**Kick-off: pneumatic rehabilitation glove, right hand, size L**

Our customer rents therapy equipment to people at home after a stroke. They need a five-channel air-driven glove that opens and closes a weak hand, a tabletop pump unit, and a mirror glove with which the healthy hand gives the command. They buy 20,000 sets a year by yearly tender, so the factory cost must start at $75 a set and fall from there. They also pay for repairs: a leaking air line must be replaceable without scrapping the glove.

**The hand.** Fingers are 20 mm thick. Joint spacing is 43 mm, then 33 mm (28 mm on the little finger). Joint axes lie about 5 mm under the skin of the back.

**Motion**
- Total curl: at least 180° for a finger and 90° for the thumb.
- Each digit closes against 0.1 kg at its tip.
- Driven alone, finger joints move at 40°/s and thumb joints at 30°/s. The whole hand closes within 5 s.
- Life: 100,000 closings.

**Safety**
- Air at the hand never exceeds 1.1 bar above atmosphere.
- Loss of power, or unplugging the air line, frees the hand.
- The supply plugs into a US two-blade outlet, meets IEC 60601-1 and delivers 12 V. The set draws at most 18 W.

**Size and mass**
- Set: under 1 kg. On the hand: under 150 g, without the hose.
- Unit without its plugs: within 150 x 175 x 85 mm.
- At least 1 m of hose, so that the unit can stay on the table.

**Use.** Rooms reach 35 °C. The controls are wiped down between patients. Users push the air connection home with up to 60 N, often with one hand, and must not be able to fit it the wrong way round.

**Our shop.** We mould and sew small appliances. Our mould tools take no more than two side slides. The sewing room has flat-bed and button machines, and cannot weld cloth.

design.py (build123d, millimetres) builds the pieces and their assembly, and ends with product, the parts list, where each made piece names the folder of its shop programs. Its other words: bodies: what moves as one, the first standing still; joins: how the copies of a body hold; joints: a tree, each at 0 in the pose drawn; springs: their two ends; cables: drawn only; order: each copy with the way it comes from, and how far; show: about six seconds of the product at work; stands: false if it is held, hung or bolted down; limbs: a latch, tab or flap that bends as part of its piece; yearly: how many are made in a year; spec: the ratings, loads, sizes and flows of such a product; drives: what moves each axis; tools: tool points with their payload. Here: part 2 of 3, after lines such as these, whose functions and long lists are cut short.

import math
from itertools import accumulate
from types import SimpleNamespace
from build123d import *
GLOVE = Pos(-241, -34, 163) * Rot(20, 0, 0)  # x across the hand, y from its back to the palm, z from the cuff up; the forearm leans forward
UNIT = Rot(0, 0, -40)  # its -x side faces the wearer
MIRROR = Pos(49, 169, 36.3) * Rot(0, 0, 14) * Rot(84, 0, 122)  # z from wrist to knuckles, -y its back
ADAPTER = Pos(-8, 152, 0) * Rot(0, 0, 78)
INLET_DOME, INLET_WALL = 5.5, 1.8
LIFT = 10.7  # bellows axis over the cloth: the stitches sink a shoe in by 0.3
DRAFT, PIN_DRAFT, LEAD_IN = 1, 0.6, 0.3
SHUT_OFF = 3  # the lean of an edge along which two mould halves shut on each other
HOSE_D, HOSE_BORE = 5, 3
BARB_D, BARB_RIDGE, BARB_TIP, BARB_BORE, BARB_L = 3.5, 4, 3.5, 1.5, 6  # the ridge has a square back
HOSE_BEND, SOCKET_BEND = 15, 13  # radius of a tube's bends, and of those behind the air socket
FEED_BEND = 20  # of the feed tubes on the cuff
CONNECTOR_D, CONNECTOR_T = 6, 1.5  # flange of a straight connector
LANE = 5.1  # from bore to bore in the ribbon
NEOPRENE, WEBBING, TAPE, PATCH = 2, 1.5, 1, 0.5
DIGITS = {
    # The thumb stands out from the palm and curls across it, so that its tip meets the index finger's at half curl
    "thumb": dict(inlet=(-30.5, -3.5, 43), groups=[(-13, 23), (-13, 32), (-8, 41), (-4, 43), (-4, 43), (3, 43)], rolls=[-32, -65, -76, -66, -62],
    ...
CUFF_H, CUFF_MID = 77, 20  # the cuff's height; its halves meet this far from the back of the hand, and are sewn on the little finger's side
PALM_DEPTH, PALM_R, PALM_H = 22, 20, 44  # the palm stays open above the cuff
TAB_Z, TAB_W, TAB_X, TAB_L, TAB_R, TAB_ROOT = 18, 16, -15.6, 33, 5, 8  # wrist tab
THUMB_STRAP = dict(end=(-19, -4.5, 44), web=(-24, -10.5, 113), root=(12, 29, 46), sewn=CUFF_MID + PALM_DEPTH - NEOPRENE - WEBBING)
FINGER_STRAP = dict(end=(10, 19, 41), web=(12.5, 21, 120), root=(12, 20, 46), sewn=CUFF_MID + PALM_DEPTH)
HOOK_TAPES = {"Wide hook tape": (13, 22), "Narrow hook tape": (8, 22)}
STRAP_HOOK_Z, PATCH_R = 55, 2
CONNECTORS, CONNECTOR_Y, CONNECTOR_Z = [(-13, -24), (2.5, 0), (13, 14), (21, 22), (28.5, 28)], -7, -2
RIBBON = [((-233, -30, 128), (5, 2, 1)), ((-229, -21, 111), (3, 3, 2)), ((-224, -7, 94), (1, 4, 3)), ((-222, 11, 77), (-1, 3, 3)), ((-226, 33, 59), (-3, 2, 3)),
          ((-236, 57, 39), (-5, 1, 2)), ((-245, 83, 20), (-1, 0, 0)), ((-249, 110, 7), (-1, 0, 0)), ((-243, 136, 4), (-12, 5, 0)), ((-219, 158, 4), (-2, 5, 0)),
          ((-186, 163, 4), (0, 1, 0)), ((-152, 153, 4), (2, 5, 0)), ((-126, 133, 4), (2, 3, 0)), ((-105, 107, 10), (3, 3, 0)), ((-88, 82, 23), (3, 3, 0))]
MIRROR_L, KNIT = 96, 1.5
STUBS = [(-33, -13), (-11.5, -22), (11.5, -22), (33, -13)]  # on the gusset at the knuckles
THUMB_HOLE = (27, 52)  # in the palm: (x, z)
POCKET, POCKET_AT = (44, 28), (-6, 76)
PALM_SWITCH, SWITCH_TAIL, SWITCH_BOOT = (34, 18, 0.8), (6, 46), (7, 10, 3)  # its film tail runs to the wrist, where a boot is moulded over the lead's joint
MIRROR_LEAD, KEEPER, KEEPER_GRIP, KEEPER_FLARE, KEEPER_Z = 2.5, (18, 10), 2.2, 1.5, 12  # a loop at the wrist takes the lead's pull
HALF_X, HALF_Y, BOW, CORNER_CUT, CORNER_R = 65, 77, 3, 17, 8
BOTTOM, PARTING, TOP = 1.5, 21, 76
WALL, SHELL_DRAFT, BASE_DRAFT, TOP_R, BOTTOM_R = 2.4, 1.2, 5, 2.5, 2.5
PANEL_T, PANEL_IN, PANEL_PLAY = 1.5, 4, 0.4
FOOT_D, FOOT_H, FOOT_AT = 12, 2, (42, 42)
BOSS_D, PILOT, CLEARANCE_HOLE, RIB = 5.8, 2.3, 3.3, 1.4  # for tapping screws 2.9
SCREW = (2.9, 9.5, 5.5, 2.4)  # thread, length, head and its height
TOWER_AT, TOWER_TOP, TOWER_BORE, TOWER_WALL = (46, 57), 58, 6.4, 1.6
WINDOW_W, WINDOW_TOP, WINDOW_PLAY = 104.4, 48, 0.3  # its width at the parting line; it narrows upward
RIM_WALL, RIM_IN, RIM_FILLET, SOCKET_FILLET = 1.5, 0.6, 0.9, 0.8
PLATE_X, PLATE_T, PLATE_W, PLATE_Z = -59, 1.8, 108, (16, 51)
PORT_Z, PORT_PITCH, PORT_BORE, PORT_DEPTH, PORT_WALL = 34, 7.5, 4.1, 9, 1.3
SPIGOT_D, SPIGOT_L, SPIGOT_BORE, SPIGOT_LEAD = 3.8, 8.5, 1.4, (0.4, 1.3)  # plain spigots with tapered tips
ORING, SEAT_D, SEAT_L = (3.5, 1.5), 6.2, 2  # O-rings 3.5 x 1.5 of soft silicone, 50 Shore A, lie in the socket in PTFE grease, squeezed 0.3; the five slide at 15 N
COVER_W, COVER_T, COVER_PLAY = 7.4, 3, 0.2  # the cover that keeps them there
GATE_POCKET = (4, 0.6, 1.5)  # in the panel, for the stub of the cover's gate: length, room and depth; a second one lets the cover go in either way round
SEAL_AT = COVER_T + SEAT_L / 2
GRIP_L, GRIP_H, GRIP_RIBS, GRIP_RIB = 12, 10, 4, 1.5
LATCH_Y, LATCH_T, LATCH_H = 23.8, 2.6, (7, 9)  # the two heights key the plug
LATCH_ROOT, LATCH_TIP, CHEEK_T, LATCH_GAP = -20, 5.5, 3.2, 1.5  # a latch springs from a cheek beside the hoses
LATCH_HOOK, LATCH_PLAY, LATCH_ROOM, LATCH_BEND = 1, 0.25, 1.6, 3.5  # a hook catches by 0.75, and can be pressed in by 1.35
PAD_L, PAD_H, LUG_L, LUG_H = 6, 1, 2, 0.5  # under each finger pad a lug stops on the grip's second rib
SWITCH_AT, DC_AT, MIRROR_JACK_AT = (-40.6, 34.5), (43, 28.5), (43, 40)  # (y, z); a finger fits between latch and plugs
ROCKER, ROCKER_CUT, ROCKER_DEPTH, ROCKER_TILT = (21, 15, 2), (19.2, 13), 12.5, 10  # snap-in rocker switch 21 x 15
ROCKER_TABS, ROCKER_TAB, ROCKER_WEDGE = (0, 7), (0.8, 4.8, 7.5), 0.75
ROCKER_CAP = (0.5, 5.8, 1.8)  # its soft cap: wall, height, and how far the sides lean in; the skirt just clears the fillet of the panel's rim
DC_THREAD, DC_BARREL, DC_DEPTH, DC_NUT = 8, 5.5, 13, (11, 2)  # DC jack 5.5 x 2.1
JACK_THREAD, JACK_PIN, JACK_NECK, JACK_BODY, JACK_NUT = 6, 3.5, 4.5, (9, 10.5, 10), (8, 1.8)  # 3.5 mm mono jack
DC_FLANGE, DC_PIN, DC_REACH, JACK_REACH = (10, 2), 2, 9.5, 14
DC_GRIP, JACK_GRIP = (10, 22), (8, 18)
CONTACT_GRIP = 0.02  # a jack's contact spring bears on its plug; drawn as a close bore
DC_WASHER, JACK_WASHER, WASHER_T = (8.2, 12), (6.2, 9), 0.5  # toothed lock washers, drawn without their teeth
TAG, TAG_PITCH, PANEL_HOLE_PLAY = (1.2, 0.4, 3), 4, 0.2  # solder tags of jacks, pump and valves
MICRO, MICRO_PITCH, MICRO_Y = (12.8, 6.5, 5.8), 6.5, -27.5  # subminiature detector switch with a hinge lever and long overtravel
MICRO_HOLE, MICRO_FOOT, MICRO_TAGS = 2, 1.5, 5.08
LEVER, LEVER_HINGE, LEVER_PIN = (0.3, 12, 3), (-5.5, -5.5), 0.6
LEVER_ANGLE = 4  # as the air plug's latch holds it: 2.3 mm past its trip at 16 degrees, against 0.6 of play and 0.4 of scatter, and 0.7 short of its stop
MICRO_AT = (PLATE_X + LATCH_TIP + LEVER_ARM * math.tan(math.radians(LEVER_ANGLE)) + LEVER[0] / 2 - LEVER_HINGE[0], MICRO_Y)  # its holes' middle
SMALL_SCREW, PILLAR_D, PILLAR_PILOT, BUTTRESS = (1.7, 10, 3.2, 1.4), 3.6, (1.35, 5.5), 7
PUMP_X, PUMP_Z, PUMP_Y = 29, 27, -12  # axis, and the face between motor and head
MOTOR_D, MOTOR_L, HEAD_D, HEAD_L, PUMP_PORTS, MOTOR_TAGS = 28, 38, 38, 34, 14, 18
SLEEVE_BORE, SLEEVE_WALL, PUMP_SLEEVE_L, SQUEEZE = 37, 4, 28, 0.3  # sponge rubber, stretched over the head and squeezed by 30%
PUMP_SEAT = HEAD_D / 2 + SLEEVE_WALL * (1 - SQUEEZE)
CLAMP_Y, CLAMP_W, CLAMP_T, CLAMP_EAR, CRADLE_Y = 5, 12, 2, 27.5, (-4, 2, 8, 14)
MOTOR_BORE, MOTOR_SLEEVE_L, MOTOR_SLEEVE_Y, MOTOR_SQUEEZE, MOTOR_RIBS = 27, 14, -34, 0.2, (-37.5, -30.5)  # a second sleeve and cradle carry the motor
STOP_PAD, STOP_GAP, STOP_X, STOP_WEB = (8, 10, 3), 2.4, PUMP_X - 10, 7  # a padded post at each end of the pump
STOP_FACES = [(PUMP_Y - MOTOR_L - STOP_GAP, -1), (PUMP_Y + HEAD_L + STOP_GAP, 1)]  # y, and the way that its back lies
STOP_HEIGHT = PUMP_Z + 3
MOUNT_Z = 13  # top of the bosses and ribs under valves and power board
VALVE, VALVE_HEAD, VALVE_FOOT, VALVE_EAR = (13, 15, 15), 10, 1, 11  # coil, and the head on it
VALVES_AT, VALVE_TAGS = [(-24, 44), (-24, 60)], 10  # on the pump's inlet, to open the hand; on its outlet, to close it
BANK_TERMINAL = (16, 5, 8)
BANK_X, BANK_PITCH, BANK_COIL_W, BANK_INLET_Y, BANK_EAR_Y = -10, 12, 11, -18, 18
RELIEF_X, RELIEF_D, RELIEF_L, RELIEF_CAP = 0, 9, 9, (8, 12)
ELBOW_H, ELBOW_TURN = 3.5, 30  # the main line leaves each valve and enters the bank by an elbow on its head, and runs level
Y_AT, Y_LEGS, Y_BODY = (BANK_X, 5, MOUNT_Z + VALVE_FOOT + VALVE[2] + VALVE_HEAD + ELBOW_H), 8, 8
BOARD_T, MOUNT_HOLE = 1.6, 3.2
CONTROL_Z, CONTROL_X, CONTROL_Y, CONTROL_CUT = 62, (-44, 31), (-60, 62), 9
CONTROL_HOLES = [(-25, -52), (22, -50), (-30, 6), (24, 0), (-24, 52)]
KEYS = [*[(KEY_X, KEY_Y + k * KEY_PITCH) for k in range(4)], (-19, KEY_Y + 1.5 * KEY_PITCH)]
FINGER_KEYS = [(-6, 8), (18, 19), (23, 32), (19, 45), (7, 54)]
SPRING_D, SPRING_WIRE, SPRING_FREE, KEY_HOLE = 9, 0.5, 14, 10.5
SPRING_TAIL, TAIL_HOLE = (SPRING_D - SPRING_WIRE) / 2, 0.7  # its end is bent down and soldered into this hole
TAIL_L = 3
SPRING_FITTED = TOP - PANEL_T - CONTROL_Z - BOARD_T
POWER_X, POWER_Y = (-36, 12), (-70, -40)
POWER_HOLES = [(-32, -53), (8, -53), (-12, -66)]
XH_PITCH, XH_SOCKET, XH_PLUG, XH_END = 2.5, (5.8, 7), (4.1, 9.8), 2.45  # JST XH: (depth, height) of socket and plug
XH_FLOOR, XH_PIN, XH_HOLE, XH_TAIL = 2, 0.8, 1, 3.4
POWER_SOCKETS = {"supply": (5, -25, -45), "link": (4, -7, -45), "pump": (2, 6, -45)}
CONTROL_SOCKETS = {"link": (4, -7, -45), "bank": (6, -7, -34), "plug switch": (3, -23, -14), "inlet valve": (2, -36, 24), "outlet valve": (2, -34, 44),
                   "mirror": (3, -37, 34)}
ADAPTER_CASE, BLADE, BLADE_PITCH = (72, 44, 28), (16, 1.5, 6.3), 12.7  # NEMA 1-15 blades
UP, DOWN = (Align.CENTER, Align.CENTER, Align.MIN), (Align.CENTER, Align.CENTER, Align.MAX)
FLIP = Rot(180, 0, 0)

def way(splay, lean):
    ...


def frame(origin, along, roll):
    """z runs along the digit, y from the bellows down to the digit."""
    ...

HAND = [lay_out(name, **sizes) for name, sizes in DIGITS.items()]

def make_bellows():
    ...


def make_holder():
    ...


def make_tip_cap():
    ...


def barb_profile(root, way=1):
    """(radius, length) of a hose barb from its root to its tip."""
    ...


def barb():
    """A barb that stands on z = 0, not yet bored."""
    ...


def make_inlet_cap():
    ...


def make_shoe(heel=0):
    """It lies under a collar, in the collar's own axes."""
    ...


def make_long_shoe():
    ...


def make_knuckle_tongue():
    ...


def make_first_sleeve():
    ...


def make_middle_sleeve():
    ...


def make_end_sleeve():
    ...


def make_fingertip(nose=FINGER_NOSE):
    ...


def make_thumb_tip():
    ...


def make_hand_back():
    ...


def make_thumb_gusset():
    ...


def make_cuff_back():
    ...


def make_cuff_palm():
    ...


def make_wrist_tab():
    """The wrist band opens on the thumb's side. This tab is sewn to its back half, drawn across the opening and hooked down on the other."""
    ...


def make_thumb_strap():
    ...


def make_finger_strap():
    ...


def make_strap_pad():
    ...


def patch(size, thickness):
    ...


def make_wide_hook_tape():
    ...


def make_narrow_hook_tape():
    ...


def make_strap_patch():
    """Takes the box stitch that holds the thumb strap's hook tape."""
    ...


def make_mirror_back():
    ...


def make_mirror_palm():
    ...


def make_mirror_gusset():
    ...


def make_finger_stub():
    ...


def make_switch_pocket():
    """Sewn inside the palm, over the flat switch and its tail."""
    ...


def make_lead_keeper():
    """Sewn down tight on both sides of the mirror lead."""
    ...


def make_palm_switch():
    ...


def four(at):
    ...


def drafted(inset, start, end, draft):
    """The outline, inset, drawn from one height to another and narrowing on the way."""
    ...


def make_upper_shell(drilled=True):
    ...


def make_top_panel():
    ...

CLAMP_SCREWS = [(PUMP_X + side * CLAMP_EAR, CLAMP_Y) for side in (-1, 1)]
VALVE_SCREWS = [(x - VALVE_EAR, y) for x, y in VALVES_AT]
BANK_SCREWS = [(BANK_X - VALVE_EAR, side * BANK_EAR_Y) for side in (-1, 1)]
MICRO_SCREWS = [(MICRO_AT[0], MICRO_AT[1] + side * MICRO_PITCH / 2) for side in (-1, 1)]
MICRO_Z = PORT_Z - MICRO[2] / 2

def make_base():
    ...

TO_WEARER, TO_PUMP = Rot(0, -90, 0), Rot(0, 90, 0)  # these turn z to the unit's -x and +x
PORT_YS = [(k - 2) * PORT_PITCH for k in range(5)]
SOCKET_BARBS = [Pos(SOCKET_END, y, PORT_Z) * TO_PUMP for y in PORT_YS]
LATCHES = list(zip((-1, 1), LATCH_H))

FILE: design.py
def socket_bore():
    """An O-ring's seat, the bore that guides the spigot behind it, and the barb's."""
    seat, stem, slope = COVER_T + SEAT_L, PORT_WALL + BARB_L, math.tan(math.radians(PIN_DRAFT))
    with BuildPart() as bore:
        with BuildSketch(Plane.XZ):
            Polygon((0, -COVER_T), (0, -PORT_DEPTH - stem), (BARB_BORE / 2, -PORT_DEPTH - stem), (BARB_BORE / 2 + stem * slope, -PORT_DEPTH), (PORT_BORE / 2, -PORT_DEPTH),
                    (PORT_BORE / 2 + (PORT_DEPTH - seat) * slope, -seat), (SEAT_D / 2 - SEAT_L * slope, -seat), (SEAT_D / 2, -COVER_T - LEAD_IN), (SEAT_D / 2 + LEAD_IN, -COVER_T), align=None)
        revolve(axis=Axis.Z)
    return bore.part


def make_socket_cover():
    """Its face lies flush with the panel, at z = 0."""
    with BuildPart() as cover:
        with BuildSketch():
            SlotCenterToCenter(4 * PORT_PITCH, COVER_W, rotation=90)
        extrude(amount=COVER_T, dir=(0, 0, -1), taper=DRAFT)
        chamfer(cover.edges().group_by(Axis.Z)[0], LEAD_IN)
        with Locations(*[(0, y, 0) for y in PORT_YS]):
            CounterSinkHole(PORT_BORE / 2, PORT_BORE / 2 + 3 * LEAD_IN, counter_sink_angle=90)
    return cover.part


def rim_outline(inset=0):
    with BuildSketch() as outline:
        with Locations((0, PARTING + inset)):
            Trapezoid(WINDOW_W - 2 * inset, WINDOW_TOP - PARTING - 2 * inset, 90 - SHUT_OFF, align=(Align.CENTER, Align.MIN))
    return outline.sketch


def make_connector_panel():
    outside, inside = Plane.YZ.offset(PLATE_X), Plane.YZ.offset(PLATE_X + PLATE_T)
    with BuildPart() as panel:
        with BuildSketch(outside):  # the rim fills the shell's window and follows its bow
            add(rim_outline())
        extrude(amount=-(HALF_X + PLATE_X), taper=DRAFT)
        with BuildSketch(outside):
            add(rim_outline(RIM_WALL))
        extrude(amount=-(HALF_X + PLATE_X), taper=-DRAFT, mode=Mode.SUBTRACT)
        add(drafted(RIM_IN, PARTING - 1, TOP, SHELL_DRAFT), mode=Mode.INTERSECT)
        with BuildSketch(outside):
            with Locations((0, sum(PLATE_Z) / 2)):
                RectangleRounded(PLATE_W, PLATE_Z[1] - PLATE_Z[0], 2)
        extrude(amount=PLATE_T)
        roots = panel.edges().filter_by_position(Axis.X, PLATE_X - 0.1, PLATE_X + 0.1).filter_by_position(Axis.Z, PARTING - 0.1, WINDOW_TOP + 0.1)
        fillet(roots.filter_by_position(Axis.Y, -WINDOW_W / 2, WINDOW_W / 2), RIM_FILLET)
        with BuildSketch(inside):  # air socket
            with Locations((0, PORT_Z)):
                SlotCenterToCenter(4 * PORT_PITCH, COVER_W + 2 * PORT_WALL)
        extrude(amount=COVER_T + SEAT_L + PORT_WALL - PLATE_T, taper=DRAFT)
        fillet(panel.faces().filter_by(Axis.X).sort_by(SortBy.AREA)[-1].inner_wires()[0].edges(), SOCKET_FILLET)
        with BuildSketch(inside):
            with Locations(*[(y, PORT_Z) for y in PORT_YS]):
                Circle(PORT_BORE / 2 + PORT_WALL)
        extrude(amount=PORT_DEPTH + PORT_WALL - PLATE_T, taper=DRAFT)
        with BuildSketch(outside):
            with Locations((0, PORT_Z)):
                SlotCenterToCenter(4 * PORT_PITCH, COVER_W + COVER_PLAY)
        extrude(amount=COVER_T, taper=DRAFT, mode=Mode.SUBTRACT)
        with BuildSketch(outside):
            with Locations(*[(side * PORT_PITCH / 2, PORT_Z + side * COVER_W / 2) for side in (-1, 1)]):
                RectangleRounded(GATE_POCKET[0], 2 * GATE_POCKET[1], 0.4)
        extrude(amount=GATE_POCKET[2], taper=DRAFT, mode=Mode.SUBTRACT)
        with Locations(*SOCKET_BARBS):
            add(barb())
        with Locations(*[Pos(PLATE_X, y, PORT_Z) * TO_WEARER for y in PORT_YS]):
            add(socket_bore(), mode=Mode.SUBTRACT)
        with BuildSketch(outside):
            for side, height in LATCHES:
                with Locations((side * (LATCH_Y + (LATCH_PLAY - LATCH_ROOM) / 2), PORT_Z)):
                    Rectangle(LATCH_ROOM + LATCH_T + LATCH_PLAY, height + 2 * LATCH_PLAY)
            with Locations(SWITCH_AT):
                Rectangle(ROCKER_CUT[1], ROCKER_CUT[0])
            for spot, thread in ((DC_AT, DC_THREAD), (MIRROR_JACK_AT, JACK_THREAD)):
                with Locations(spot):
                    Circle((thread + PANEL_HOLE_PLAY) / 2)
        extrude(amount=PLATE_T, mode=Mode.SUBTRACT)
    return panel.part


def make_air_plug():
    """Its spigots point along +x, and its grip seats on the panel at x = 0."""
    inner, outer = LATCH_Y - LATCH_T / 2, LATCH_Y + LATCH_T / 2
    grip_w, rib_pitch = 2 * (inner - LATCH_GAP), (GRIP_L - GRIP_RIB) / (GRIP_RIBS - 1)
    with BuildPart() as stem:
        with BuildSketch(Plane.XZ):
            radius, taper = lambda length: SPIGOT_D / 2 + (SEAL_AT - length) * math.tan(math.radians(PIN_DRAFT)), SPIGOT_L - SPIGOT_LEAD[1]
            Polygon((0, -GRIP_L - BARB_L), *barb_profile(-GRIP_L, -1)[::-1], (HOSE_D / 2, -GRIP_L), (HOSE_D / 2, 0), (radius(0) + LEAD_IN, 0), (radius(LEAD_IN), LEAD_IN),
                    (radius(taper), taper), (SPIGOT_D / 2 - SPIGOT_LEAD[0], SPIGOT_L), (0, SPIGOT_L), align=None)
        revolve(axis=Axis.Z)
    with BuildPart() as bore:  # it widens both ways from its middle
        with Locations((0, 0, (SPIGOT_L - GRIP_L - BARB_L) / 2)):
            half, waist = (SPIGOT_L + GRIP_L + BARB_L) / 2, SPIGOT_BORE / 2
            Cone(waist, waist + half * math.tan(math.radians(PIN_DRAFT)), half, align=UP)
            Cone(waist + half * math.tan(math.radians(PIN_DRAFT)), waist, half, align=DOWN)
    with BuildPart() as plug:
        with Locations((-GRIP_L / 2, 0)):
            Box(GRIP_L - GRIP_RIB, grip_w - 1, GRIP_RIB)
        with BuildSketch():
            with Locations((-GRIP_L / 2, 0)), GridLocations(rib_pitch, 0, GRIP_RIBS, 1):
                Rectangle(GRIP_RIB, grip_w)
        extrude(amount=GRIP_H / 2, both=True, taper=DRAFT)
        cheek, back, hook, pad = grip_w / 2 - CHEEK_T, LATCH_ROOT - CHEEK_T, PLATE_T + LATCH_PLAY, -GRIP_RIB / 2 - rib_pitch
        outline = [(GRIP_RIB / 2 - GRIP_L, cheek), (back, cheek), (back, outer), (pad - PAD_L / 2 - PAD_H, outer), (pad - PAD_L / 2, outer + PAD_H), (pad + PAD_L / 2, outer + PAD_H),
                   (pad + PAD_L / 2, outer), (hook, outer), (hook, outer + LATCH_HOOK), (hook + 0.5, outer + LATCH_HOOK), (LATCH_TIP, outer - LEAD_IN), (LATCH_TIP, inner),
                   (pad + LUG_L / 2, inner), (pad + LUG_L / 2, inner - LUG_H), (pad - LUG_L / 2, inner - LUG_H), (pad - LUG_L / 2, inner), (LATCH_ROOT, inner),
                   (LATCH_ROOT, grip_w / 2), (GRIP_RIB / 2 - GRIP_L, grip_w / 2)]
        for side, height in LATCHES:  # squeezed together, they let go
            with BuildSketch():
                Polygon(*[(x, side * y) for x, y in outline[::-side]], align=None)
                fillet(vertices().filter_by_position(Axis.X, back - 0.1, LATCH_ROOT + 0.1), 0.6)
            extrude(amount=height / 2, both=True, taper=DRAFT)
        with Locations(*[Pos(0, y, 0) * TO_PUMP for y in PORT_YS]):
            add(stem.part)
            add(bore.part, mode=Mode.SUBTRACT)
    return plug.part


def make_o_ring():
    with BuildPart() as ring:
        Torus((ORING[0] + ORING[1]) / 2, ORING[1] / 2)
    return ring.part


# ---------------------------------------------------------------- Switches, jacks and plugs; z = 0 is the face that seats

SWITCH = Pos(PLATE_X, *SWITCH_AT) * TO_WEARER
DC_JACK = Pos(PLATE_X, *DC_AT) * TO_WEARER
MIRROR_JACK = Pos(PLATE_X + PLATE_T, *MIRROR_JACK_AT) * TO_WEARER
MICROSWITCH = Pos(*MICRO_AT, MICRO_Z)
MICRO_LEVER = MICROSWITCH * Pos(*LEVER_HINGE, MICRO[2] / 2) * Rot(0, 0, LEVER_ANGLE)


def tags(pitch, z):
    """Two solder tags that hang from the height z."""
    with BuildPart() as pair:
        with Locations((0, 0, z)), GridLocations(pitch, 0, 2, 1):
            Box(TAG[1], TAG[0], TAG[2], align=DOWN)
    return pair.part


def make_switch_housing():
    (length, width, rim), (cut_l, cut_w) = ROCKER, ROCKER_CUT
    with BuildPart() as housing:
        Box(length, width, rim, align=UP)
        fillet(housing.edges().filter_by(Axis.Z), 1)
        chamfer(housing.faces().sort_by(Axis.Z)[-1].edges(), 0.5)
        Box(cut_l - 0.3, cut_w - 0.3, ROCKER_DEPTH, align=DOWN)
        with BuildSketch(Plane.XZ):  # snap wedges
            end = cut_l / 2 - 0.2
            Polygon((end, -PLATE_T + 0.3), (end, -0.65 * ROCKER_DEPTH), (end + ROCKER_WEDGE, -PLATE_T - 1.1), align=None)
            mirror(about=Plane.YZ)
        extrude(amount=0.22 * cut_w, both=True)
        with Locations((0, 0, -2.5 - length / 10)):
            Box(cut_l - 2.3, cut_w - 1.7, length, align=UP, mode=Mode.SUBTRACT)
        with Locations(Location((0, 0, rim / 2), (90, 0, 0))):
            Cylinder(0.65, cut_w - 0.8, mode=Mode.SUBTRACT)
        with Locations(*[(x, 0, -ROCKER_DEPTH) for x in ROCKER_TABS]):
            Box(*ROCKER_TAB, align=DOWN)
    return housing.part


def make_switch_rocker():
    """Drawn off."""
    r, top = ROCKER_CUT[0] / 2 - 1.3, ROCKER[2] / 2 + 0.3
    end = top + r * math.tan(math.radians(ROCKER_TILT))
    with BuildPart() as rocker:
        with BuildSketch(Plane(Location((0, 0, ROCKER[2] / 2), (0, -ROCKER_TILT, 0)) * Location(Plane.XZ))):
            Circle(r)
            Polygon((0, top), (-r, end), (-r, -2), (r, -2), (r, end), align=None, mode=Mode.INTERSECT)
        extrude(amount=ROCKER_CUT[1] / 2 - 1, both=True)
        with Locations(Location((0, 0, ROCKER[2] / 2), (90, 0, 0))):
            Cylinder(0.6, ROCKER_CUT[1] - 0.9)
    return rocker.part


def cap_form(wall=0):
    """The rocker switch's cap, less a wall: a skirt grips the switch's rim, and above it the sides lean in over the rocker."""
    (length, width, rim), (thickness, height, lean) = ROCKER, ROCKER_CAP
    with BuildPart() as form:
        for z, inward in ((0, 0), (rim, rim * math.tan(math.radians(DRAFT))), (height - wall, lean)):
            growth = 2 * (thickness - wall - inward)
            with BuildSketch(Plane.XY.offset(z)):
                RectangleRounded(length + growth, width + growth, 1 + thickness - wall)
        loft(ruled=True)
    return form.part


def make_switch_cap():
    """Soft, and bonded to the connector panel round its foot; the rocker is pressed through it."""
    with BuildPart() as cap:
        add(cap_form())
        add(cap_form(ROCKER_CAP[0]), mode=Mode.SUBTRACT)
    return cap.part


def make_dc_jack():
    with BuildPart() as jack:
        Cylinder(DC_FLANGE[0] / 2, DC_FLANGE[1], align=UP)
        Cylinder(DC_THREAD / 2, DC_DEPTH - TAG[2], align=DOWN)
        add(tags(TAG_PITCH, TAG[2] - DC_DEPTH))
        with Locations((0, 0, DC_FLANGE[1])):
            Cylinder((DC_BARREL - CONTACT_GRIP) / 2, DC_REACH, align=DOWN, mode=Mode.SUBTRACT)
        with Locations((0, 0, DC_FLANGE[1] - DC_REACH)):
            Cylinder(DC_PIN / 2, DC_REACH - 2, align=UP)
    return jack.part


def panel_nut(flats, height, thread):
    with BuildPart() as nut:
        with BuildSketch():
            RegularPolygon(flats / 2, 6, major_radius=False)
            Circle(thread / 2, mode=Mode.SUBTRACT)
        extrude(amount=height)
    return nut.part


def make_dc_nut():
    return panel_nut(*DC_NUT, DC_THREAD)


def make_jack_nut():
    return panel_nut(*JACK_NUT, JACK_THREAD)


def lock_washer(bore, d):
    with BuildPart() as washer:
        Cylinder(d / 2, WASHER_T, align=UP)
        Hole(bore / 2)
    return washer.part


def make_dc_washer():
    return lock_washer(*DC_WASHER)


def make_jack_washer():
    return lock_washer(*JACK_WASHER)


def make_mirror_jack():
    with BuildPart() as jack:
        Box(*JACK_BODY, align=DOWN)
        chamfer(jack.edges().filter_by(Axis.Z), 0.5)
        Cylinder(JACK_THREAD / 2, JACK_NECK, align=UP)
        add(tags(TAG_PITCH, -JACK_BODY[2]))
        with Locations((0, 0, JACK_NECK)):
            Cylinder((JACK_PIN - CONTACT_GRIP) / 2, JACK_REACH, align=DOWN, mode=Mode.SUBTRACT)
    return jack.part


def lead_plug(grip, pin, reach, bore=0):
    """A plug that is moulded onto its lead."""
    with BuildPart() as plug:
        with BuildSketch(Plane.XZ):
            r, length = grip[0] / 2, grip[1]
            Polygon((0, -reach), (pin / 2 - LEAD_IN, -reach), (pin / 2, LEAD_IN - reach), (pin / 2, 0), (r, 0), (r, 0.6 * length), (r / 2, length), (0, length), align=None)
        revolve(axis=Axis.Z)
        if bore:
            Cylinder(bore / 2, reach, align=DOWN, mode=Mode.SUBTRACT)
    return plug.part


def make_dc_plug():
    return lead_plug(DC_GRIP, DC_BARREL, DC_REACH - 0.5, DC_PIN + 0.1)


def make_jack_plug():
    return lead_plug(JACK_GRIP, JACK_PIN, JACK_REACH - 0.5)


def make_microswitch():
    """It lies on its side, with the lever toward -x."""
    length, height, thickness = MICRO
    with BuildPart() as switch:
        with Locations((MICRO_FOOT, 0, 0)):
            Box(height, length, thickness, align=(Align.MAX, Align.CENTER, Align.MIN))
        with GridLocations(0, MICRO_PITCH, 1, 2):
            Hole(MICRO_HOLE / 2)
        with Locations((MICRO_FOOT, 0, thickness / 2)), GridLocations(0, MICRO_TAGS, 1, 3):
            Box(TAG[2], TAG[1], TAG[0], align=(Align.MIN, Align.CENTER, Align.CENTER))
        with Locations((*LEVER_HINGE, thickness / 2)):  # two ears carry the lever
            Box(3 * LEVER_PIN, 3 * LEVER_PIN, thickness)
            Box(3 * LEVER_PIN, 3 * LEVER_PIN, LEVER[2] + 0.1, mode=Mode.SUBTRACT)
            Cylinder(LEVER_PIN / 2 + 0.03, thickness - 1, mode=Mode.SUBTRACT)
    return switch.part


def make_microswitch_lever():
    with BuildPart() as lever:
        Box(*LEVER, align=(Align.CENTER, Align.MIN, Align.CENTER))
        Cylinder(LEVER_PIN / 2, MICRO[2] - 1.1)
    return lever.part


def make_adapter():
    """It lies on its side, with its lead toward -x."""
    length, _, height = ADAPTER_CASE
    with BuildPart() as adapter:
        Box(*ADAPTER_CASE, align=UP)
        fillet(adapter.edges(), 4)
        with Locations((length / 2, 0, height / 2)), GridLocations(0, BLADE_PITCH, 1, 2):
            Box(*BLADE, align=(Align.MIN, Align.CENTER, Align.CENTER))
        with Locations(Pos(-length / 2, 0, height / 2) * TO_WEARER):
            Cone(DC_GRIP[0] / 2 - 1, DC_GRIP[0] / 4, DC_GRIP[0], align=UP)
    return adapter.part


# ---------------------------------------------------------------- Pump and valves

PUMP = Pos(PUMP_X, PUMP_Y, PUMP_Z) * Rot(-90, 0, 0)  # z from the motor to the ports
PUMP_BARBS = [Pos(0, side * PUMP_PORTS / 2, HEAD_L) for side in (-1, 1)]  # suction above, pressure below
HEAD_Z = VALVE_FOOT + VALVE[2] + VALVE_HEAD / 2  # of a valve's side port
VALVES = [Pos(x, y, MOUNT_Z) for x, y in VALVES_AT]
ELBOW_BARB = Pos(0, -HOSE_D / 2, ELBOW_H) * Rot(90, 0, 0)
VALVE_ELBOW, BANK_ELBOW = Pos(0, 0, HEAD_Z + VALVE_HEAD / 2) * Rot(0, 0, ELBOW_TURN), Pos(0, BANK_INLET_Y, HEAD_Z + VALVE_HEAD / 2) * Rot(0, 0, 180)
VALVE_BARBS = [Pos(VALVE[0] / 2, 0, HEAD_Z) * TO_PUMP, VALVE_ELBOW * ELBOW_BARB]  # to the pump, to the main line
BANK = Pos(BANK_X, 0, MOUNT_Z)
BANK_BARBS = [Pos(-VALVE[0] / 2, (k - 2) * BANK_PITCH, HEAD_Z) * TO_WEARER for k in range(5)]
BANK_INLET = BANK_ELBOW * ELBOW_BARB
RELIEFS = [Pos(RELIEF_X, y, MOUNT_Z + HEAD_Z) for _, y in VALVES_AT]
RELIEF_BARBS = [Pos(-RELIEF_L / 2, 0, 0) * TO_WEARER, Pos(RELIEF_L / 2, 0, 0) * TO_PUMP]
Y_BARBS = [*[Pos(side * Y_LEGS / 2, Y_BODY / 2, 0) * Rot(-90, 0, 0) for side in (-1, 1)], Pos(0, -Y_BODY / 2, 0) * Rot(90, 0, 0)]


def port(depth):
    """A barb's bore, from its tip to that depth under its root."""
    with BuildPart() as bore:
        with Locations((0, 0, BARB_L)):
            Cylinder(BARB_BORE / 2, BARB_L + depth, align=DOWN)
    return bore.part


def elbow(hollow=False):
    """An elbow that stands on a valve's head, or the passage through it down to the head's middle."""
    with BuildPart() as corner:
        if hollow:
            with Locations((0, 0, -(VALVE_HEAD + BARB_BORE) / 2)):
                Cylinder(BARB_BORE / 2 + 0.2, VALVE_HEAD / 2 + ELBOW_H + BARB_BORE + 0.2, align=UP)
        else:
            Box(HOSE_D, HOSE_D, ELBOW_H + HOSE_D / 2, align=UP)
        with Locations(ELBOW_BARB):
            add(port(HOSE_D / 2) if hollow else barb())
    return corner.part


def make_pump_motor():
    with BuildPart() as motor:
        Cylinder(MOTOR_D / 2, MOTOR_L, align=DOWN)
        fillet(motor.edges().group_by(Axis.Z)[0], 1)
        with Locations((0, 0, -MOTOR_L)):
            Cylinder(MOTOR_D / 6, 2, align=DOWN)
        add(tags(MOTOR_TAGS, -MOTOR_L))
    return motor.part


def make_pump_head():
    """Crank case, diaphragm plate and valve cap."""
    with BuildPart() as head:
        Cylinder(HEAD_D / 2, HEAD_L, align=UP)
        chamfer(head.edges().filter_by(GeomType.CIRCLE), 1.5)
        with Locations(*PUMP_BARBS):
            add(barb())
            add(port(HEAD_L / 4), mode=Mode.SUBTRACT)
    return head.part


def make_pump_sleeve(bore=SLEEVE_BORE, length=PUMP_SLEEVE_L):
    with BuildPart() as sleeve:
        with BuildSketch():
            Circle(bore / 2 + SLEEVE_WALL)
            Circle(bore / 2, mode=Mode.SUBTRACT)
        extrude(amount=length / 2, both=True)
    return sleeve.part


def make_motor_sleeve():
    return make_pump_sleeve(MOTOR_BORE, MOTOR_SLEEVE_L)


def make_stop_pad():
    return patch(STOP_PAD[:2], STOP_PAD[2])


def arch(radius):
    """Over the pump's axis, with legs that spread as they go down past the bosses."""
    drop, lean = PUMP_Z - MOUNT_Z + 1, math.radians(SHUT_OFF)
    spread = radius / math.cos(lean) + drop * math.tan(lean)
    with BuildPart() as body:
        with BuildSketch(Plane.XZ):
            with BuildLine():
                crown = CenterArc((0, 0), radius, SHUT_OFF, 180 - 2 * SHUT_OFF)
                Polyline(crown @ 1, (-spread, -drop), (spread, -drop), crown @ 0)
            make_face()
        extrude(amount=4 * CLAMP_W, both=True)
    return body.part


def make_pump_clamp():
    """Screwed down, it squeezes the pump's sleeve into the cradle."""
    reach, feet = CLAMP_EAR + BOSS_D / 2 + 1, Plane.XY.offset(MOUNT_Z - PUMP_Z)
    with BuildPart() as clamp:
        add(arch(PUMP_SEAT + CLAMP_T))
        with Locations(feet):
            Box(2 * reach, 2 * CLAMP_W, CLAMP_T, align=UP)
        add(arch(PUMP_SEAT), mode=Mode.SUBTRACT)
        with BuildSketch(feet):
            RectangleRounded(2 * reach, CLAMP_W, 3)
        extrude(amount=2 * PUMP_Z, taper=DRAFT, mode=Mode.INTERSECT)
        with GridLocations(2 * CLAMP_EAR, 0, 2, 1):
            Hole(CLEARANCE_HOLE / 2)
    return clamp.part


def solenoids(ys, width, ears):
    """Coils in a steel frame on a foot with ears, under one head."""
    length, height, span = VALVE[0], VALVE[2], max(ys) - min(ys) + width
    with BuildPart() as block:
        with BuildSketch():
            Rectangle(length, span)
            with Locations(*[(-VALVE_EAR / 2 - 1, y) for y in ears]):
                SlotOverall(VALVE_EAR + BOSS_D, BOSS_D + 1)
            with Locations(*[(-VALVE_EAR, y) for y in ears]):
                Circle(CLEARANCE_HOLE / 2, mode=Mode.SUBTRACT)
        extrude(amount=VALVE_FOOT)
        with Locations(*[(0, y, VALVE_FOOT) for y in ys]):
            Cylinder(min(length, width) / 2 - 1.2, height, align=UP)
            with GridLocations(length - VALVE_FOOT, 0, 2, 1):
                Box(VALVE_FOOT, width, height, align=UP)
        with Locations((0, 0, HEAD_Z)):
            Box(length, span, VALVE_HEAD)
        with Locations(*[Pos(0, y, HEAD_Z + VALVE_HEAD / 2) * Pos(length / 3, 0, 0) for y in ys]):  # to room air
            Hole(BARB_BORE / 2, 2)
    return block.part


def make_reversing_valve():
    with BuildPart() as valve:
        add(solenoids([0], VALVE[1], [0]))
        with Locations(Pos(-VALVE[0] / 2, 0, VALVE[2] / 2) * TO_PUMP * Rot(0, 0, 90)):
            add(tags(VALVE_TAGS, 0))
        with Locations(VALVE_BARBS[0]):
            add(barb())
            add(port(VALVE[0] / 2), mode=Mode.SUBTRACT)
        with Locations(VALVE_ELBOW):
            add(elbow())
            add(elbow(hollow=True), mode=Mode.SUBTRACT)
    return valve.part


def make_valve_bank():
    span = 4 * BANK_PITCH + BANK_COIL_W
    with BuildPart() as bank:
        add(solenoids([(k - 2) * BANK_PITCH for k in range(5)], BANK_COIL_W, [-BANK_EAR_Y, BANK_EAR_Y]))
        with Locations((0, -span / 2, VALVE_FOOT)):
            Box(*BANK_TERMINAL, align=(Align.CENTER, Align.MAX, Align.MIN))
        with Locations(*BANK_BARBS):
            add(barb())
            add(port(VALVE[0] / 2), mode=Mode.SUBTRACT)
        with Locations(BANK_ELBOW):
            add(elbow())
            add(elbow(hollow=True), mode=Mode.SUBTRACT)
        with Locations(Location((0, 0, HEAD_Z), (90, 0, 0))):  # gallery
            Cylinder(BARB_BORE, span - 4, mode=Mode.SUBTRACT)
    return bank.part


def make_relief_valve():
    with BuildPart() as valve:
        Cylinder(RELIEF_D / 2, RELIEF_L, rotation=(0, 90, 0))
        Cylinder(RELIEF_CAP[0] / 2, RELIEF_CAP[1], align=UP)
        with Locations((0, 0, RELIEF_CAP[1])):
            Hole(BARB_BORE / 2, 2)
        with Locations(*RELIEF_BARBS):
            add(barb())
            add(port(RELIEF_L), mode=Mode.SUBTRACT)
    return valve.part


def make_y_piece():
    with BuildPart() as branch:
        with BuildSketch():
            Polygon((-HOSE_D / 2, -Y_BODY / 2), (HOSE_D / 2, -Y_BODY / 2), ((Y_LEGS + HOSE_D) / 2, 0), ((Y_LEGS + HOSE_D) / 2, Y_BODY / 2),
                    (-(Y_LEGS + HOSE_D) / 2, Y_BODY / 2), (-(Y_LEGS + HOSE_D) / 2, 0), align=None)
        extrude(amount=HOSE_D / 2, both=True)
        with Locations(*Y_BARBS):
            add(barb())
            add(port(Y_BODY / 2), mode=Mode.SUBTRACT)
        Box(Y_LEGS + 2, 2, 2, mode=Mode.SUBTRACT)
    return branch.part


def make_screw(sizes=SCREW):
    d, length, head, height = sizes
    with BuildPart() as screw:
        Cylinder(head / 2, height, align=UP)
        fillet(screw.edges().group_by(Axis.Z)[-1], 0.4 * height)
        Cylinder(d / 2, length, align=DOWN)
        chamfer(screw.edges().group_by(Axis.Z)[0], 0.4 * d)
        with Locations((0, 0, height)), PolarLocations(0, 2, angular_range=180):  # cross recess
            Box(d, d / 4, 0.6 * height, align=DOWN, mode=Mode.SUBTRACT)
    return screw.part


def make_foot():
    with BuildPart() as foot:
        Cone(FOOT_D / 2 - 1, FOOT_D / 2, FOOT_H, align=DOWN)
    return foot.part


# ---------------------------------------------------------------- Boards

CONTROL_BOARD, POWER_BOARD = Pos(0, 0, CONTROL_Z), Pos(0, 0, MOUNT_Z)
# Every socket as (ways, place): z = 0 is its board's face
SOCKETS = {**{f"power {name}": (ways, POWER_BOARD * Pos(x, y, BOARD_T)) for name, (ways, x, y) in POWER_SOCKETS.items()},
           **{f"control {name}": (ways, CONTROL_BOARD * Pos(x, y, 0) * FLIP) for name, (ways, x, y) in CONTROL_SOCKETS.items()}}
CONTROL_OUTLINE = [(CONTROL_X[0] + CONTROL_CUT, CONTROL_Y[0]), (CONTROL_X[1], CONTROL_Y[0]), (CONTROL_X[1], CONTROL_Y[1]), (CONTROL_X[0] + CONTROL_CUT, CONTROL_Y[1]),
                   (CONTROL_X[0], CONTROL_Y[1] - CONTROL_CUT), (CONTROL_X[0], CONTROL_Y[0] + CONTROL_CUT)]
POWER_OUTLINE = [(POWER_X[i], POWER_Y[j]) for i, j in ((0, 0), (1, 0), (1, 1), (0, 1))]


def pin_xs(ways):
    return [(k - (ways - 1) / 2) * XH_PITCH for k in range(ways)]


def bare_board(outline, holes, sockets, keys=()):
    with BuildPart() as board:
        with BuildSketch():
            Polygon(*outline, align=None)
            with Locations(*holes):
                Circle(MOUNT_HOLE / 2, mode=Mode.SUBTRACT)
            with Locations(*[(x + pin, y) for ways, x, y in sockets.values() for pin in pin_xs(ways)]):
                Circle(XH_HOLE / 2, mode=Mode.SUBTRACT)
            for x, y in keys:
                with Locations((x + SPRING_TAIL, y)):
                    Circle(TAIL_HOLE / 2, mode=Mode.SUBTRACT)
        extrude(amount=BOARD_T)
    return board.part


def make_control_board():
    return bare_board(CONTROL_OUTLINE, CONTROL_HOLES, CONTROL_SOCKETS, KEYS + FINGER_KEYS)


def make_power_board():
    return bare_board(POWER_OUTLINE, POWER_HOLES, POWER_SOCKETS)


def make_touch_spring():
    with BuildPart() as spring:
        with BuildSketch():
            Circle(SPRING_D / 2)
            Circle(SPRING_D / 2 - SPRING_WIRE, mode=Mode.SUBTRACT)
        extrude(amount=SPRING_FITTED)
        with Locations((SPRING_TAIL, 0, 0)):
            Cylinder(SPRING_WIRE / 2 - 0.01, TAIL_L, align=DOWN)
    return spring.part


def plug_outline(ways, play=0):
    """A plug seen from above; its rib keys it."""
    with BuildSketch() as outline:
        Rectangle((ways - 1) * XH_PITCH + 3.2 + play, XH_PLUG[0] + play)
        Rectangle(1 + play, XH_SOCKET[0] / 2 + play, align=(Align.CENTER, Align.MIN))
    return outline.sketch

def make_socket(ways):
    with BuildPart() as socket:
        Box((ways - 1) * XH_PITCH + 2 * XH_END, *XH_SOCKET, align=UP)
        with BuildSketch(Plane.XY.offset(XH_FLOOR)):
            add(plug_outline(ways, 0.04))
        extrude(amount=XH_SOCKET[1], mode=Mode.SUBTRACT)
        with Locations(*[(x, 0, -XH_TAIL) for x in pin_xs(ways)]):
            Cylinder(XH_PIN / 2, XH_TAIL + XH_SOCKET[1] - 1, align=UP)
    return socket.part


def make_lead_plug(ways):
    with BuildPart() as plug:
        with BuildSketch(Plane.XY.offset(XH_FLOOR)):
            add(plug_outline(ways))
        extrude(amount=XH_PLUG[1] - XH_FLOOR)
        with Locations(*[(x, 0, XH_FLOOR) for x in pin_xs(ways)]):  # its contacts grip the pins
            Cylinder(XH_PIN / 2 - 0.01, XH_SOCKET[1] - XH_FLOOR, align=UP, mode=Mode.SUBTRACT)
    return plug.part


# ---------------------------------------------------------------- Hoses


def at(place, point):
    return (place * Pos(point)).position


def toward(place, direction):
    return at(place, direction) - place.position


def mouth(place):
    """The root of the barb that stands on that place, and the way that it points."""
    return place.position, toward(place, (0, 0, 1))


def spacing(points):
    return list(accumulate(((b - a).length for a, b in zip(points, points[1:])), initial=0))


def bent(a, out, b, back, radius):
    """From a to b by an arc, a straight and an arc."""
    leads = (0, 0)
    for _ in range(100):
        run = (b + back * leads[1] - a - out * leads[0]).normalized()
        leads = [radius * math.tan(math.radians(way.get_angle(side * run)) / 2) for way, side in ((out, 1), (back, -1))]
    ends = a + (out + run) * leads[0], b + (back - run) * leads[1]
    with BuildLine() as path:
        TangentArc(a, ends[0], tangent=out)
        Line(*ends)
        TangentArc(ends[1], b, tangent=run)
    return path.edges()


def hose(start, end, through=(), steps=None, radius=HOSE_BEND):
    """A hose pushed over the barbs at start and end."""
    (a, out), (b, back) = start, end
    points = [a + out * BARB_L, *through, b + back * BARB_L]
    if (b - a).normalized().dot(out) > 0.9999 and back.dot(out) < -0.9999:
        edges = [Edge.make_line(a, b)]
    else:
        free = [Edge.make_spline(points, tangents=[out, -back], parameters=steps, scale=False)] if through else bent(points[0], out, points[1], back, radius)
        edges = [Edge.make_line(a, points[0]), *free, Edge.make_line(points[-1], b)]
    with BuildPart() as tube:
        with BuildSketch(Plane(a, z_dir=out)):
            Circle(HOSE_D / 2)
            Circle(HOSE_BORE / 2, mode=Mode.SUBTRACT)
        sweep(path=Wire(edges), transition=Transition.TRANSFORMED)
    return tube.part


CONNECTOR_PLACES = [GLOVE * Location(frame((x, CONNECTOR_Y, CONNECTOR_Z), way(splay, 0), 0)) for x, splay in CONNECTORS]
PLUG = UNIT * Pos(PLATE_X, 0, PORT_Z)


def make_connector():
    with BuildPart() as connector:
        Cylinder(CONNECTOR_D / 2, CONNECTOR_T)
        with Locations(Pos(0, 0, CONNECTOR_T / 2), FLIP * Pos(0, 0, CONNECTOR_T / 2)):
            add(barb())
        Hole(BARB_BORE / 2)
    return connector.part


def make_feed_tube(k):
    inlet = GLOVE * Location(HAND[k].collars[0]) * FLIP * Pos(0, 0, INLET_DOME)
    return hose(mouth(inlet), mouth(CONNECTOR_PLACES[k] * Pos(0, 0, CONNECTOR_T / 2)), radius=FEED_BEND)


def make_lane(k):
    """One bore of the ribbon hose, which is split at both ends."""
    middles = [Vector(middle) for middle, _ in RIBBON]
    points = []
    for i, (_, across) in enumerate(RIBBON):
        along = (middles[min(i + 1, len(middles) - 1)] - middles[max(i - 1, 0)]).normalized()
        points.append(middles[i] + (Vector(across) - along * along.dot(Vector(across))).normalized() * (k - 2) * LANE)
    plug = PLUG * Pos(-GRIP_L, PORT_YS[k], 0) * TO_WEARER
    steps = spacing([at(CONNECTOR_PLACES[2], (0, 0, -BARB_L)), *middles, at(PLUG, (-GRIP_L - BARB_L, 0, 0))])
    return hose(mouth(CONNECTOR_PLACES[k] * FLIP * Pos(0, 0, CONNECTOR_T / 2)), mouth(plug), points, steps)


def make_socket_tube(k):
    return hose(mouth(SOCKET_BARBS[k]), mouth(BANK * BANK_BARBS[k]), radius=SOCKET_BEND)


def make_relief_tube():
    return hose(mouth(VALVE_BARBS[0]), mouth(VALVES[0].inverse() * RELIEFS[0] * RELIEF_BARBS[0]))


def make_pump_tube(k):
    return hose(mouth(PUMP * PUMP_BARBS[k]), mouth(RELIEFS[k] * RELIEF_BARBS[1]))


def make_valve_tube(k):
    return hose(mouth(VALVES[k] * VALVE_BARBS[1]), mouth(Pos(Y_AT) * Y_BARBS[k]))


def make_main_tube():
    return hose(mouth(Pos(Y_AT) * Y_BARBS[2]), mouth(BANK * BANK_INLET))


# ---------------------------------------------------------------- Copies


def copies_on_digits():
    """Every copy on the digits, with its link: 0 is the back of the hand, 1 the first phalanx, and so on.
    A holder that lies on a joint rides on it, with its shoe and the next bellows."""
    found = []
    for digit in HAND:
        over, last_collar = [group for _, group, *_ in digit.joints], len(digit.collars) - 1
        riders = {group - 1: joint for joint, group, _, place, _ in digit.joints if place is None}
        rows = [("cloth", name, plane, min(max(k, 1), len(over)), None) for k, (name, plane) in enumerate(zip(digit.cloth_names, digit.cloth))]
        rows += [("bellows", "Bellows", plane, sum(n >= group for group in over), riders.get(n)) for n, plane in enumerate(digit.bellows)]
        for n, plane in enumerate(digit.collars):
            cap, link = {0: "Inlet cap", last_collar: "Tip cap"}.get(n), sum(n >= group for group in over)
            rows += [("collar", cap or "Holder", plane, link, riders.get(n)), ("shoe", "Long shoe" if cap else "Shoe", plane, link, riders.get(n))]
        for kind, piece, plane, link, rides in rows:
            number = sum(copy.piece == piece for copy in found) + 1
            found.append(SimpleNamespace(name=f"{piece}-{number}", piece=piece, kind=kind, digit=digit, link=link, rides=rides, place=GLOVE * Location(plane)))
    return found


COPIES = copies_on_digits()


def on_digits(piece, shape):
    return [copy.place * shape for copy in COPIES if copy.piece == piece]


def placed(places, shape, within=Location()):
    return [within * place * shape for place in places]


def on_back(x, y, z):
    return GLOVE * Pos(x, y, z) * Rot(90, 0, 0)


CUFF = GLOVE * Pos(0, CUFF_MID, 0)
THUMB_ROOT = GLOVE * Location(HAND[0].cloth[0])
WRIST_TAB = CUFF * Pos(TAB_X, PALM_DEPTH - PALM_R, TAB_Z)
THUMB_STRAP_X, FINGER_STRAP_X = (sum(sizes["end"][:2]) / 2 for sizes in (THUMB_STRAP, FINGER_STRAP))
WIDE_TAPES = [on_back(THUMB_STRAP_X, 0, STRAP_HOOK_Z), WRIST_TAB * Pos(TAB_L - HOOK_TAPES["Wide hook tape"][1] / 2 - 2, PALM_R, 0) * Rot(-90, 0, 90)]
IN_PALM = MIRROR * Pos(POCKET_AT[0], 0, POCKET_AT[1]) * Rot(90, 0, 0)
LEAD_KEEPER = IN_PALM * Pos(0, KEEPER_Z - POCKET_AT[1], 0)
STUB_PLACES = [*[Pos(x, y, MIRROR_L + KNIT) for x, y in STUBS], Pos(THUMB_HOLE[0], KNIT, THUMB_HOLE[1]) * Rot(-90, 0, 0)]
MOTOR = PUMP * Rot(0, 0, 90)
DC_PLUG, JACK_PLUG = DC_JACK * Pos(0, 0, DC_FLANGE[1]), MIRROR_JACK * Pos(0, 0, JACK_NECK)
SCREWS = {"clamp": [Pos(x, y, MOUNT_Z + CLAMP_T) for x, y in CLAMP_SCREWS],
          "valves": [Pos(x, y, MOUNT_Z + VALVE_FOOT) for x, y in VALVE_SCREWS + BANK_SCREWS],
          "power board": [Pos(x, y, MOUNT_Z + BOARD_T) for x, y in POWER_HOLES],
          "control board": [Pos(x, y, CONTROL_Z) * FLIP for x, y in CONTROL_HOLES],
          "shells": [Pos(x, y, TOWER_TOP - TOWER_WALL) * FLIP for x, y in four(TOWER_AT)]}
WAY_WORDS = {2: "Two-way", 3: "Three-way", 4: "Four-way", 5: "Five-way", 6: "Six-way"}


def socket_places(ways):
    return [place for count, place in SOCKETS.values() if count == ways]


if __name__ == "__main__":
    assembly = Compound(children=[
        UNIT * make_base(),  # Base
        UNIT * make_upper_shell(),  # Upper shell
        UNIT * Pos(0, 0, TOP - PANEL_T) * make_top_panel(),  # Top panel
        UNIT * make_connector_panel(),  # Connector panel
        PLUG * TO_WEARER * make_socket_cover(),  # Socket cover
        *placed([Pos(x, y, FOOT_H) for x, y in four(FOOT_AT)], make_foot(), UNIT),  # Foot
        *placed(sum(SCREWS.values(), []), make_screw(), UNIT),  # Screw
        *placed([Pos(x, y, MICRO_Z + MICRO[2]) for x, y in MICRO_SCREWS], make_screw(SMALL_SCREW), UNIT),  # Small screw
        UNIT * SWITCH * make_switch_housing(),  # Switch housing
        UNIT * SWITCH * make_switch_rocker(),  # Switch rocker
        UNIT * SWITCH * make_switch_cap(),  # Switch cap
        UNIT * DC_JACK * make_dc_jack(),  # DC jack
        UNIT * DC_JACK * Pos(0, 0, -PLATE_T) * FLIP * make_dc_washer(),  # DC jack washer
        UNIT * DC_JACK * Pos(0, 0, -PLATE_T - WASHER_T) * FLIP * make_dc_nut(),  # DC jack nut
        UNIT * DC_PLUG * make_dc_plug(),  # DC plug
        UNIT * MIRROR_JACK * make_mirror_jack(),  # Mirror jack
        UNIT * MIRROR_JACK * Pos(0, 0, PLATE_T) * make_jack_washer(),  # Mirror jack washer
        UNIT * MIRROR_JACK * Pos(0, 0, PLATE_T + WASHER_T) * make_jack_nut(),  # Mirror jack nut
        UNIT * JACK_PLUG * make_jack_plug(),  # Jack plug
        UNIT * MICROSWITCH * make_microswitch(),  # Microswitch
        UNIT * MICRO_LEVER * make_microswitch_lever(),  # Microswitch lever
        UNIT * MOTOR * make_pump_motor(),  # Pump motor
        UNIT * PUMP * make_pump_head(),  # Pump head
        UNIT * Pos(PUMP_X, CLAMP_Y, PUMP_Z) * Rot(90, 0, 0) * make_pump_sleeve(),  # Pump sleeve
        UNIT * Pos(PUMP_X, MOTOR_SLEEVE_Y, PUMP_Z) * Rot(90, 0, 0) * make_motor_sleeve(),  # Motor sleeve
        *placed([Pos(STOP_X, y, STOP_HEIGHT - STOP_PAD[1] / 2) * Rot(back * 90, 0, 0) for y, back in STOP_FACES], make_stop_pad(), UNIT),  # Stop pad
        UNIT * Pos(PUMP_X, CLAMP_Y, PUMP_Z) * make_pump_clamp(),  # Pump clamp
        *placed(VALVES, make_reversing_valve(), UNIT),  # Reversing valve
        UNIT * RELIEFS[0] * make_relief_valve(),  # Vacuum relief valve
        UNIT * RELIEFS[1] * make_relief_valve(),  # Pressure relief valve
        UNIT * BANK * make_valve_bank(),  # Valve bank
        UNIT * Pos(Y_AT) * make_y_piece(),  # Y-piece
        *placed(VALVES, make_relief_tube(), UNIT),  # Relief tube
        UNIT * make_pump_tube(0),  # Suction tube
        UNIT * make_pump_tube(1),  # Pressure tube
        UNIT * make_valve_tube(0),  # Inlet valve tube
        UNIT * make_valve_tube(1),  # Outlet valve tube
        UNIT * make_main_tube(),  # Main tube
        UNIT * make_socket_tube(0),  # Thumb socket tube
        UNIT * make_socket_tube(1),  # Index socket tube
        UNIT * make_socket_tube(2),  # Middle socket tube
        UNIT * make_socket_tube(3),  # Ring socket tube
        UNIT * make_socket_tube(4),  # Little socket tube
        UNIT * POWER_BOARD * make_power_board(),  # Power board
        UNIT * CONTROL_BOARD * make_control_board(),  # Control board
        *placed([Pos(x, y, BOARD_T) for x, y in KEYS + FINGER_KEYS], make_touch_spring(), UNIT * CONTROL_BOARD),  # Touch spring
        *placed(socket_places(2), make_socket(2), UNIT),  # Two-way socket
        *placed(socket_places(3), make_socket(3), UNIT),  # Three-way socket
        *placed(socket_places(4), make_socket(4), UNIT),  # Four-way socket
        *placed(socket_places(5), make_socket(5), UNIT),  # Five-way socket
        *placed(socket_places(6), make_socket(6), UNIT),  # Six-way socket
        *placed(socket_places(2), make_lead_plug(2), UNIT),  # Two-way plug
        *placed(socket_places(3), make_lead_plug(3), UNIT),  # Three-way plug
        *placed(socket_places(4), make_lead_plug(4), UNIT),  # Four-way plug
        *placed(socket_places(5), make_lead_plug(5), UNIT),  # Five-way plug
        *placed(socket_places(6), make_lead_plug(6), UNIT),  # Six-way plug
        ADAPTER * make_adapter(),  # Adapter
        PLUG * make_air_plug(),  # Air plug
        *placed([Pos(SEAL_AT, y, 0) * TO_PUMP for y in PORT_YS], make_o_ring(), PLUG),  # O-ring
        make_lane(0),  # Thumb hose
        make_lane(1),  # Index hose
        make_lane(2),  # Middle hose
        make_lane(3),  # Ring hose
        make_lane(4),  # Little hose
        *placed(CONNECTOR_PLACES, make_connector()),  # Connector
        make_feed_tube(0),  # Thumb feed tube
        make_feed_tube(1),  # Index feed tube
        make_feed_tube(2),  # Middle feed tube
        make_feed_tube(3),  # Ring feed tube
        make_feed_tube(4),  # Little feed tube
        CUFF * make_cuff_back(),  # Cuff back
        CUFF * make_cuff_palm(),  # Cuff palm
        GLOVE * make_hand_back(),  # Hand back
        THUMB_ROOT * make_thumb_gusset(),  # Thumb gusset
        WRIST_TAB * make_wrist_tab(),  # Wrist tab
        GLOVE * make_thumb_strap(),  # Thumb strap
        GLOVE * make_strap_pad(),  # Strap pad
        GLOVE * make_finger_strap(),  # Finger strap
        *placed(WIDE_TAPES, make_wide_hook_tape()),  # Wide hook tape
        on_back(FINGER_STRAP_X, 0, STRAP_HOOK_Z) * make_narrow_hook_tape(),  # Narrow hook tape
        on_back(THUMB_STRAP_X, -TAPE - WEBBING, STRAP_HOOK_Z) * make_strap_patch(),  # Strap patch
        *on_digits("Knuckle tongue", make_knuckle_tongue()),  # Knuckle tongue
        *on_digits("First sleeve", make_first_sleeve()),  # First sleeve
        *on_digits("Middle sleeve", make_middle_sleeve()),  # Middle sleeve
        *on_digits("End sleeve", make_end_sleeve()),  # End sleeve
        *on_digits("Thumb tip", make_thumb_tip()),  # Thumb tip
        *on_digits("Fingertip", make_fingertip()),  # Fingertip
        *on_digits("Inlet cap", make_inlet_cap()),  # Inlet cap
        *on_digits("Bellows", make_bellows()),  # Bellows
        *on_digits("Holder", make_holder()),  # Holder
        *on_digits("Tip cap", make_tip_cap()),  # Tip cap
        *on_digits("Shoe", make_shoe()),  # Shoe
        *on_digits("Long shoe", make_long_shoe()),  # Long shoe
        MIRROR * make_mirror_back(),  # Mirror back
        MIRROR * Pos(0, KNIT, 0) * Rot(90, 0, 0) * make_mirror_palm(),  # Mirror palm
        MIRROR * Pos(0, 0, MIRROR_L) * make_mirror_gusset(),  # Mirror gusset
        *placed(STUB_PLACES, make_finger_stub(), MIRROR),  # Finger stub
        IN_PALM * make_switch_pocket(),  # Switch pocket
        LEAD_KEEPER * make_lead_keeper(),  # Lead keeper
        IN_PALM * Pos(0, 0, -PALM_SWITCH[2] / 2) * make_palm_switch(),  # Palm switch
    ])


# ---------------------------------------------------------------- Product

ORANGE, BLACK_CLOTH, BLACK = "#f7a20a fabric", "black fabric", "black plastic"
TITLES = [name.title() for name in DIGITS]
INNER_TUBES = ["Relief tube", "Suction tube", "Pressure tube", "Inlet valve tube", "Outlet valve tube", "Main tube", *[f"{title} socket tube" for title in TITLES]]
ROCKER_NAME = "rectangular rocker switch 21 x 15, cut-out 19.2 x 13, 1-pole, 6 A"
MICRO_NAME = "subminiature detector microswitch 12.8 x 6.5 x 5.8 with hinge lever, trip +-0.4 mm, overtravel 3 mm, 0.1 A 30 V"
PUMP_NAME = "diaphragm air and vacuum pump 12 V 8 W, 6 L/min, +150 kPa, -70 kPa"


def made(material, finish, *names, **words):
    return {name: {"folder": name.lower().replace(" ", "_"), "material": material, "finish": finish, **words} for name in names}


def bought(name, material, finish, grams=None, **words):
    return {"bought": name, "material": material, "finish": finish, **({"grams": grams} if grams else {}), **words}


def thread(male, d, pitch, start, end):
    return [{"male": male, "d": d, "pitch": pitch, "from": [0, 0, start], "to": [0, 0, end]}]


def xyz(vector):
    return [round(value, 3) for value in vector]


def numbered(piece, count, first=1):
    return [f"{piece}-{k}" for k in range(first, first + count)]


def put(copies, place, direction, travel=40):
    """A step of the order; the copies come from that direction of the place."""
    return {"put": [copies] if isinstance(copies, str) else copies, "from": xyz(toward(place, direction).normalized()), "travel": travel}


def pushed_on(*copies):
    return [{"put": [copy], "in_place": "threaded"} for copy in copies]


def screws(group):
    groups = list(SCREWS)
    return numbered("Screw", len(SCREWS[group]), 1 + sum(len(SCREWS[earlier]) for earlier in groups[:groups.index(group)]))


def connectors(board, kind):
    """The sockets on a board, or the plugs in them."""
    names = list(SOCKETS)
    return [f"{WAY_WORDS[SOCKETS[name][0]]} {kind}-{sum(SOCKETS[other][0] == SOCKETS[name][0] for other in names[:k + 1])}" for k, name in enumerate(names) if name.startswith(board)]


def torque(newtons, skew):
    """In N m. The thrust comes back as a pull in the cloth under the shoes, so its lever reaches only to the middle of the cloth."""
    return round(newtons * (LIFT + NEOPRENE / 2) * math.cos(skew) / 1000, 2)
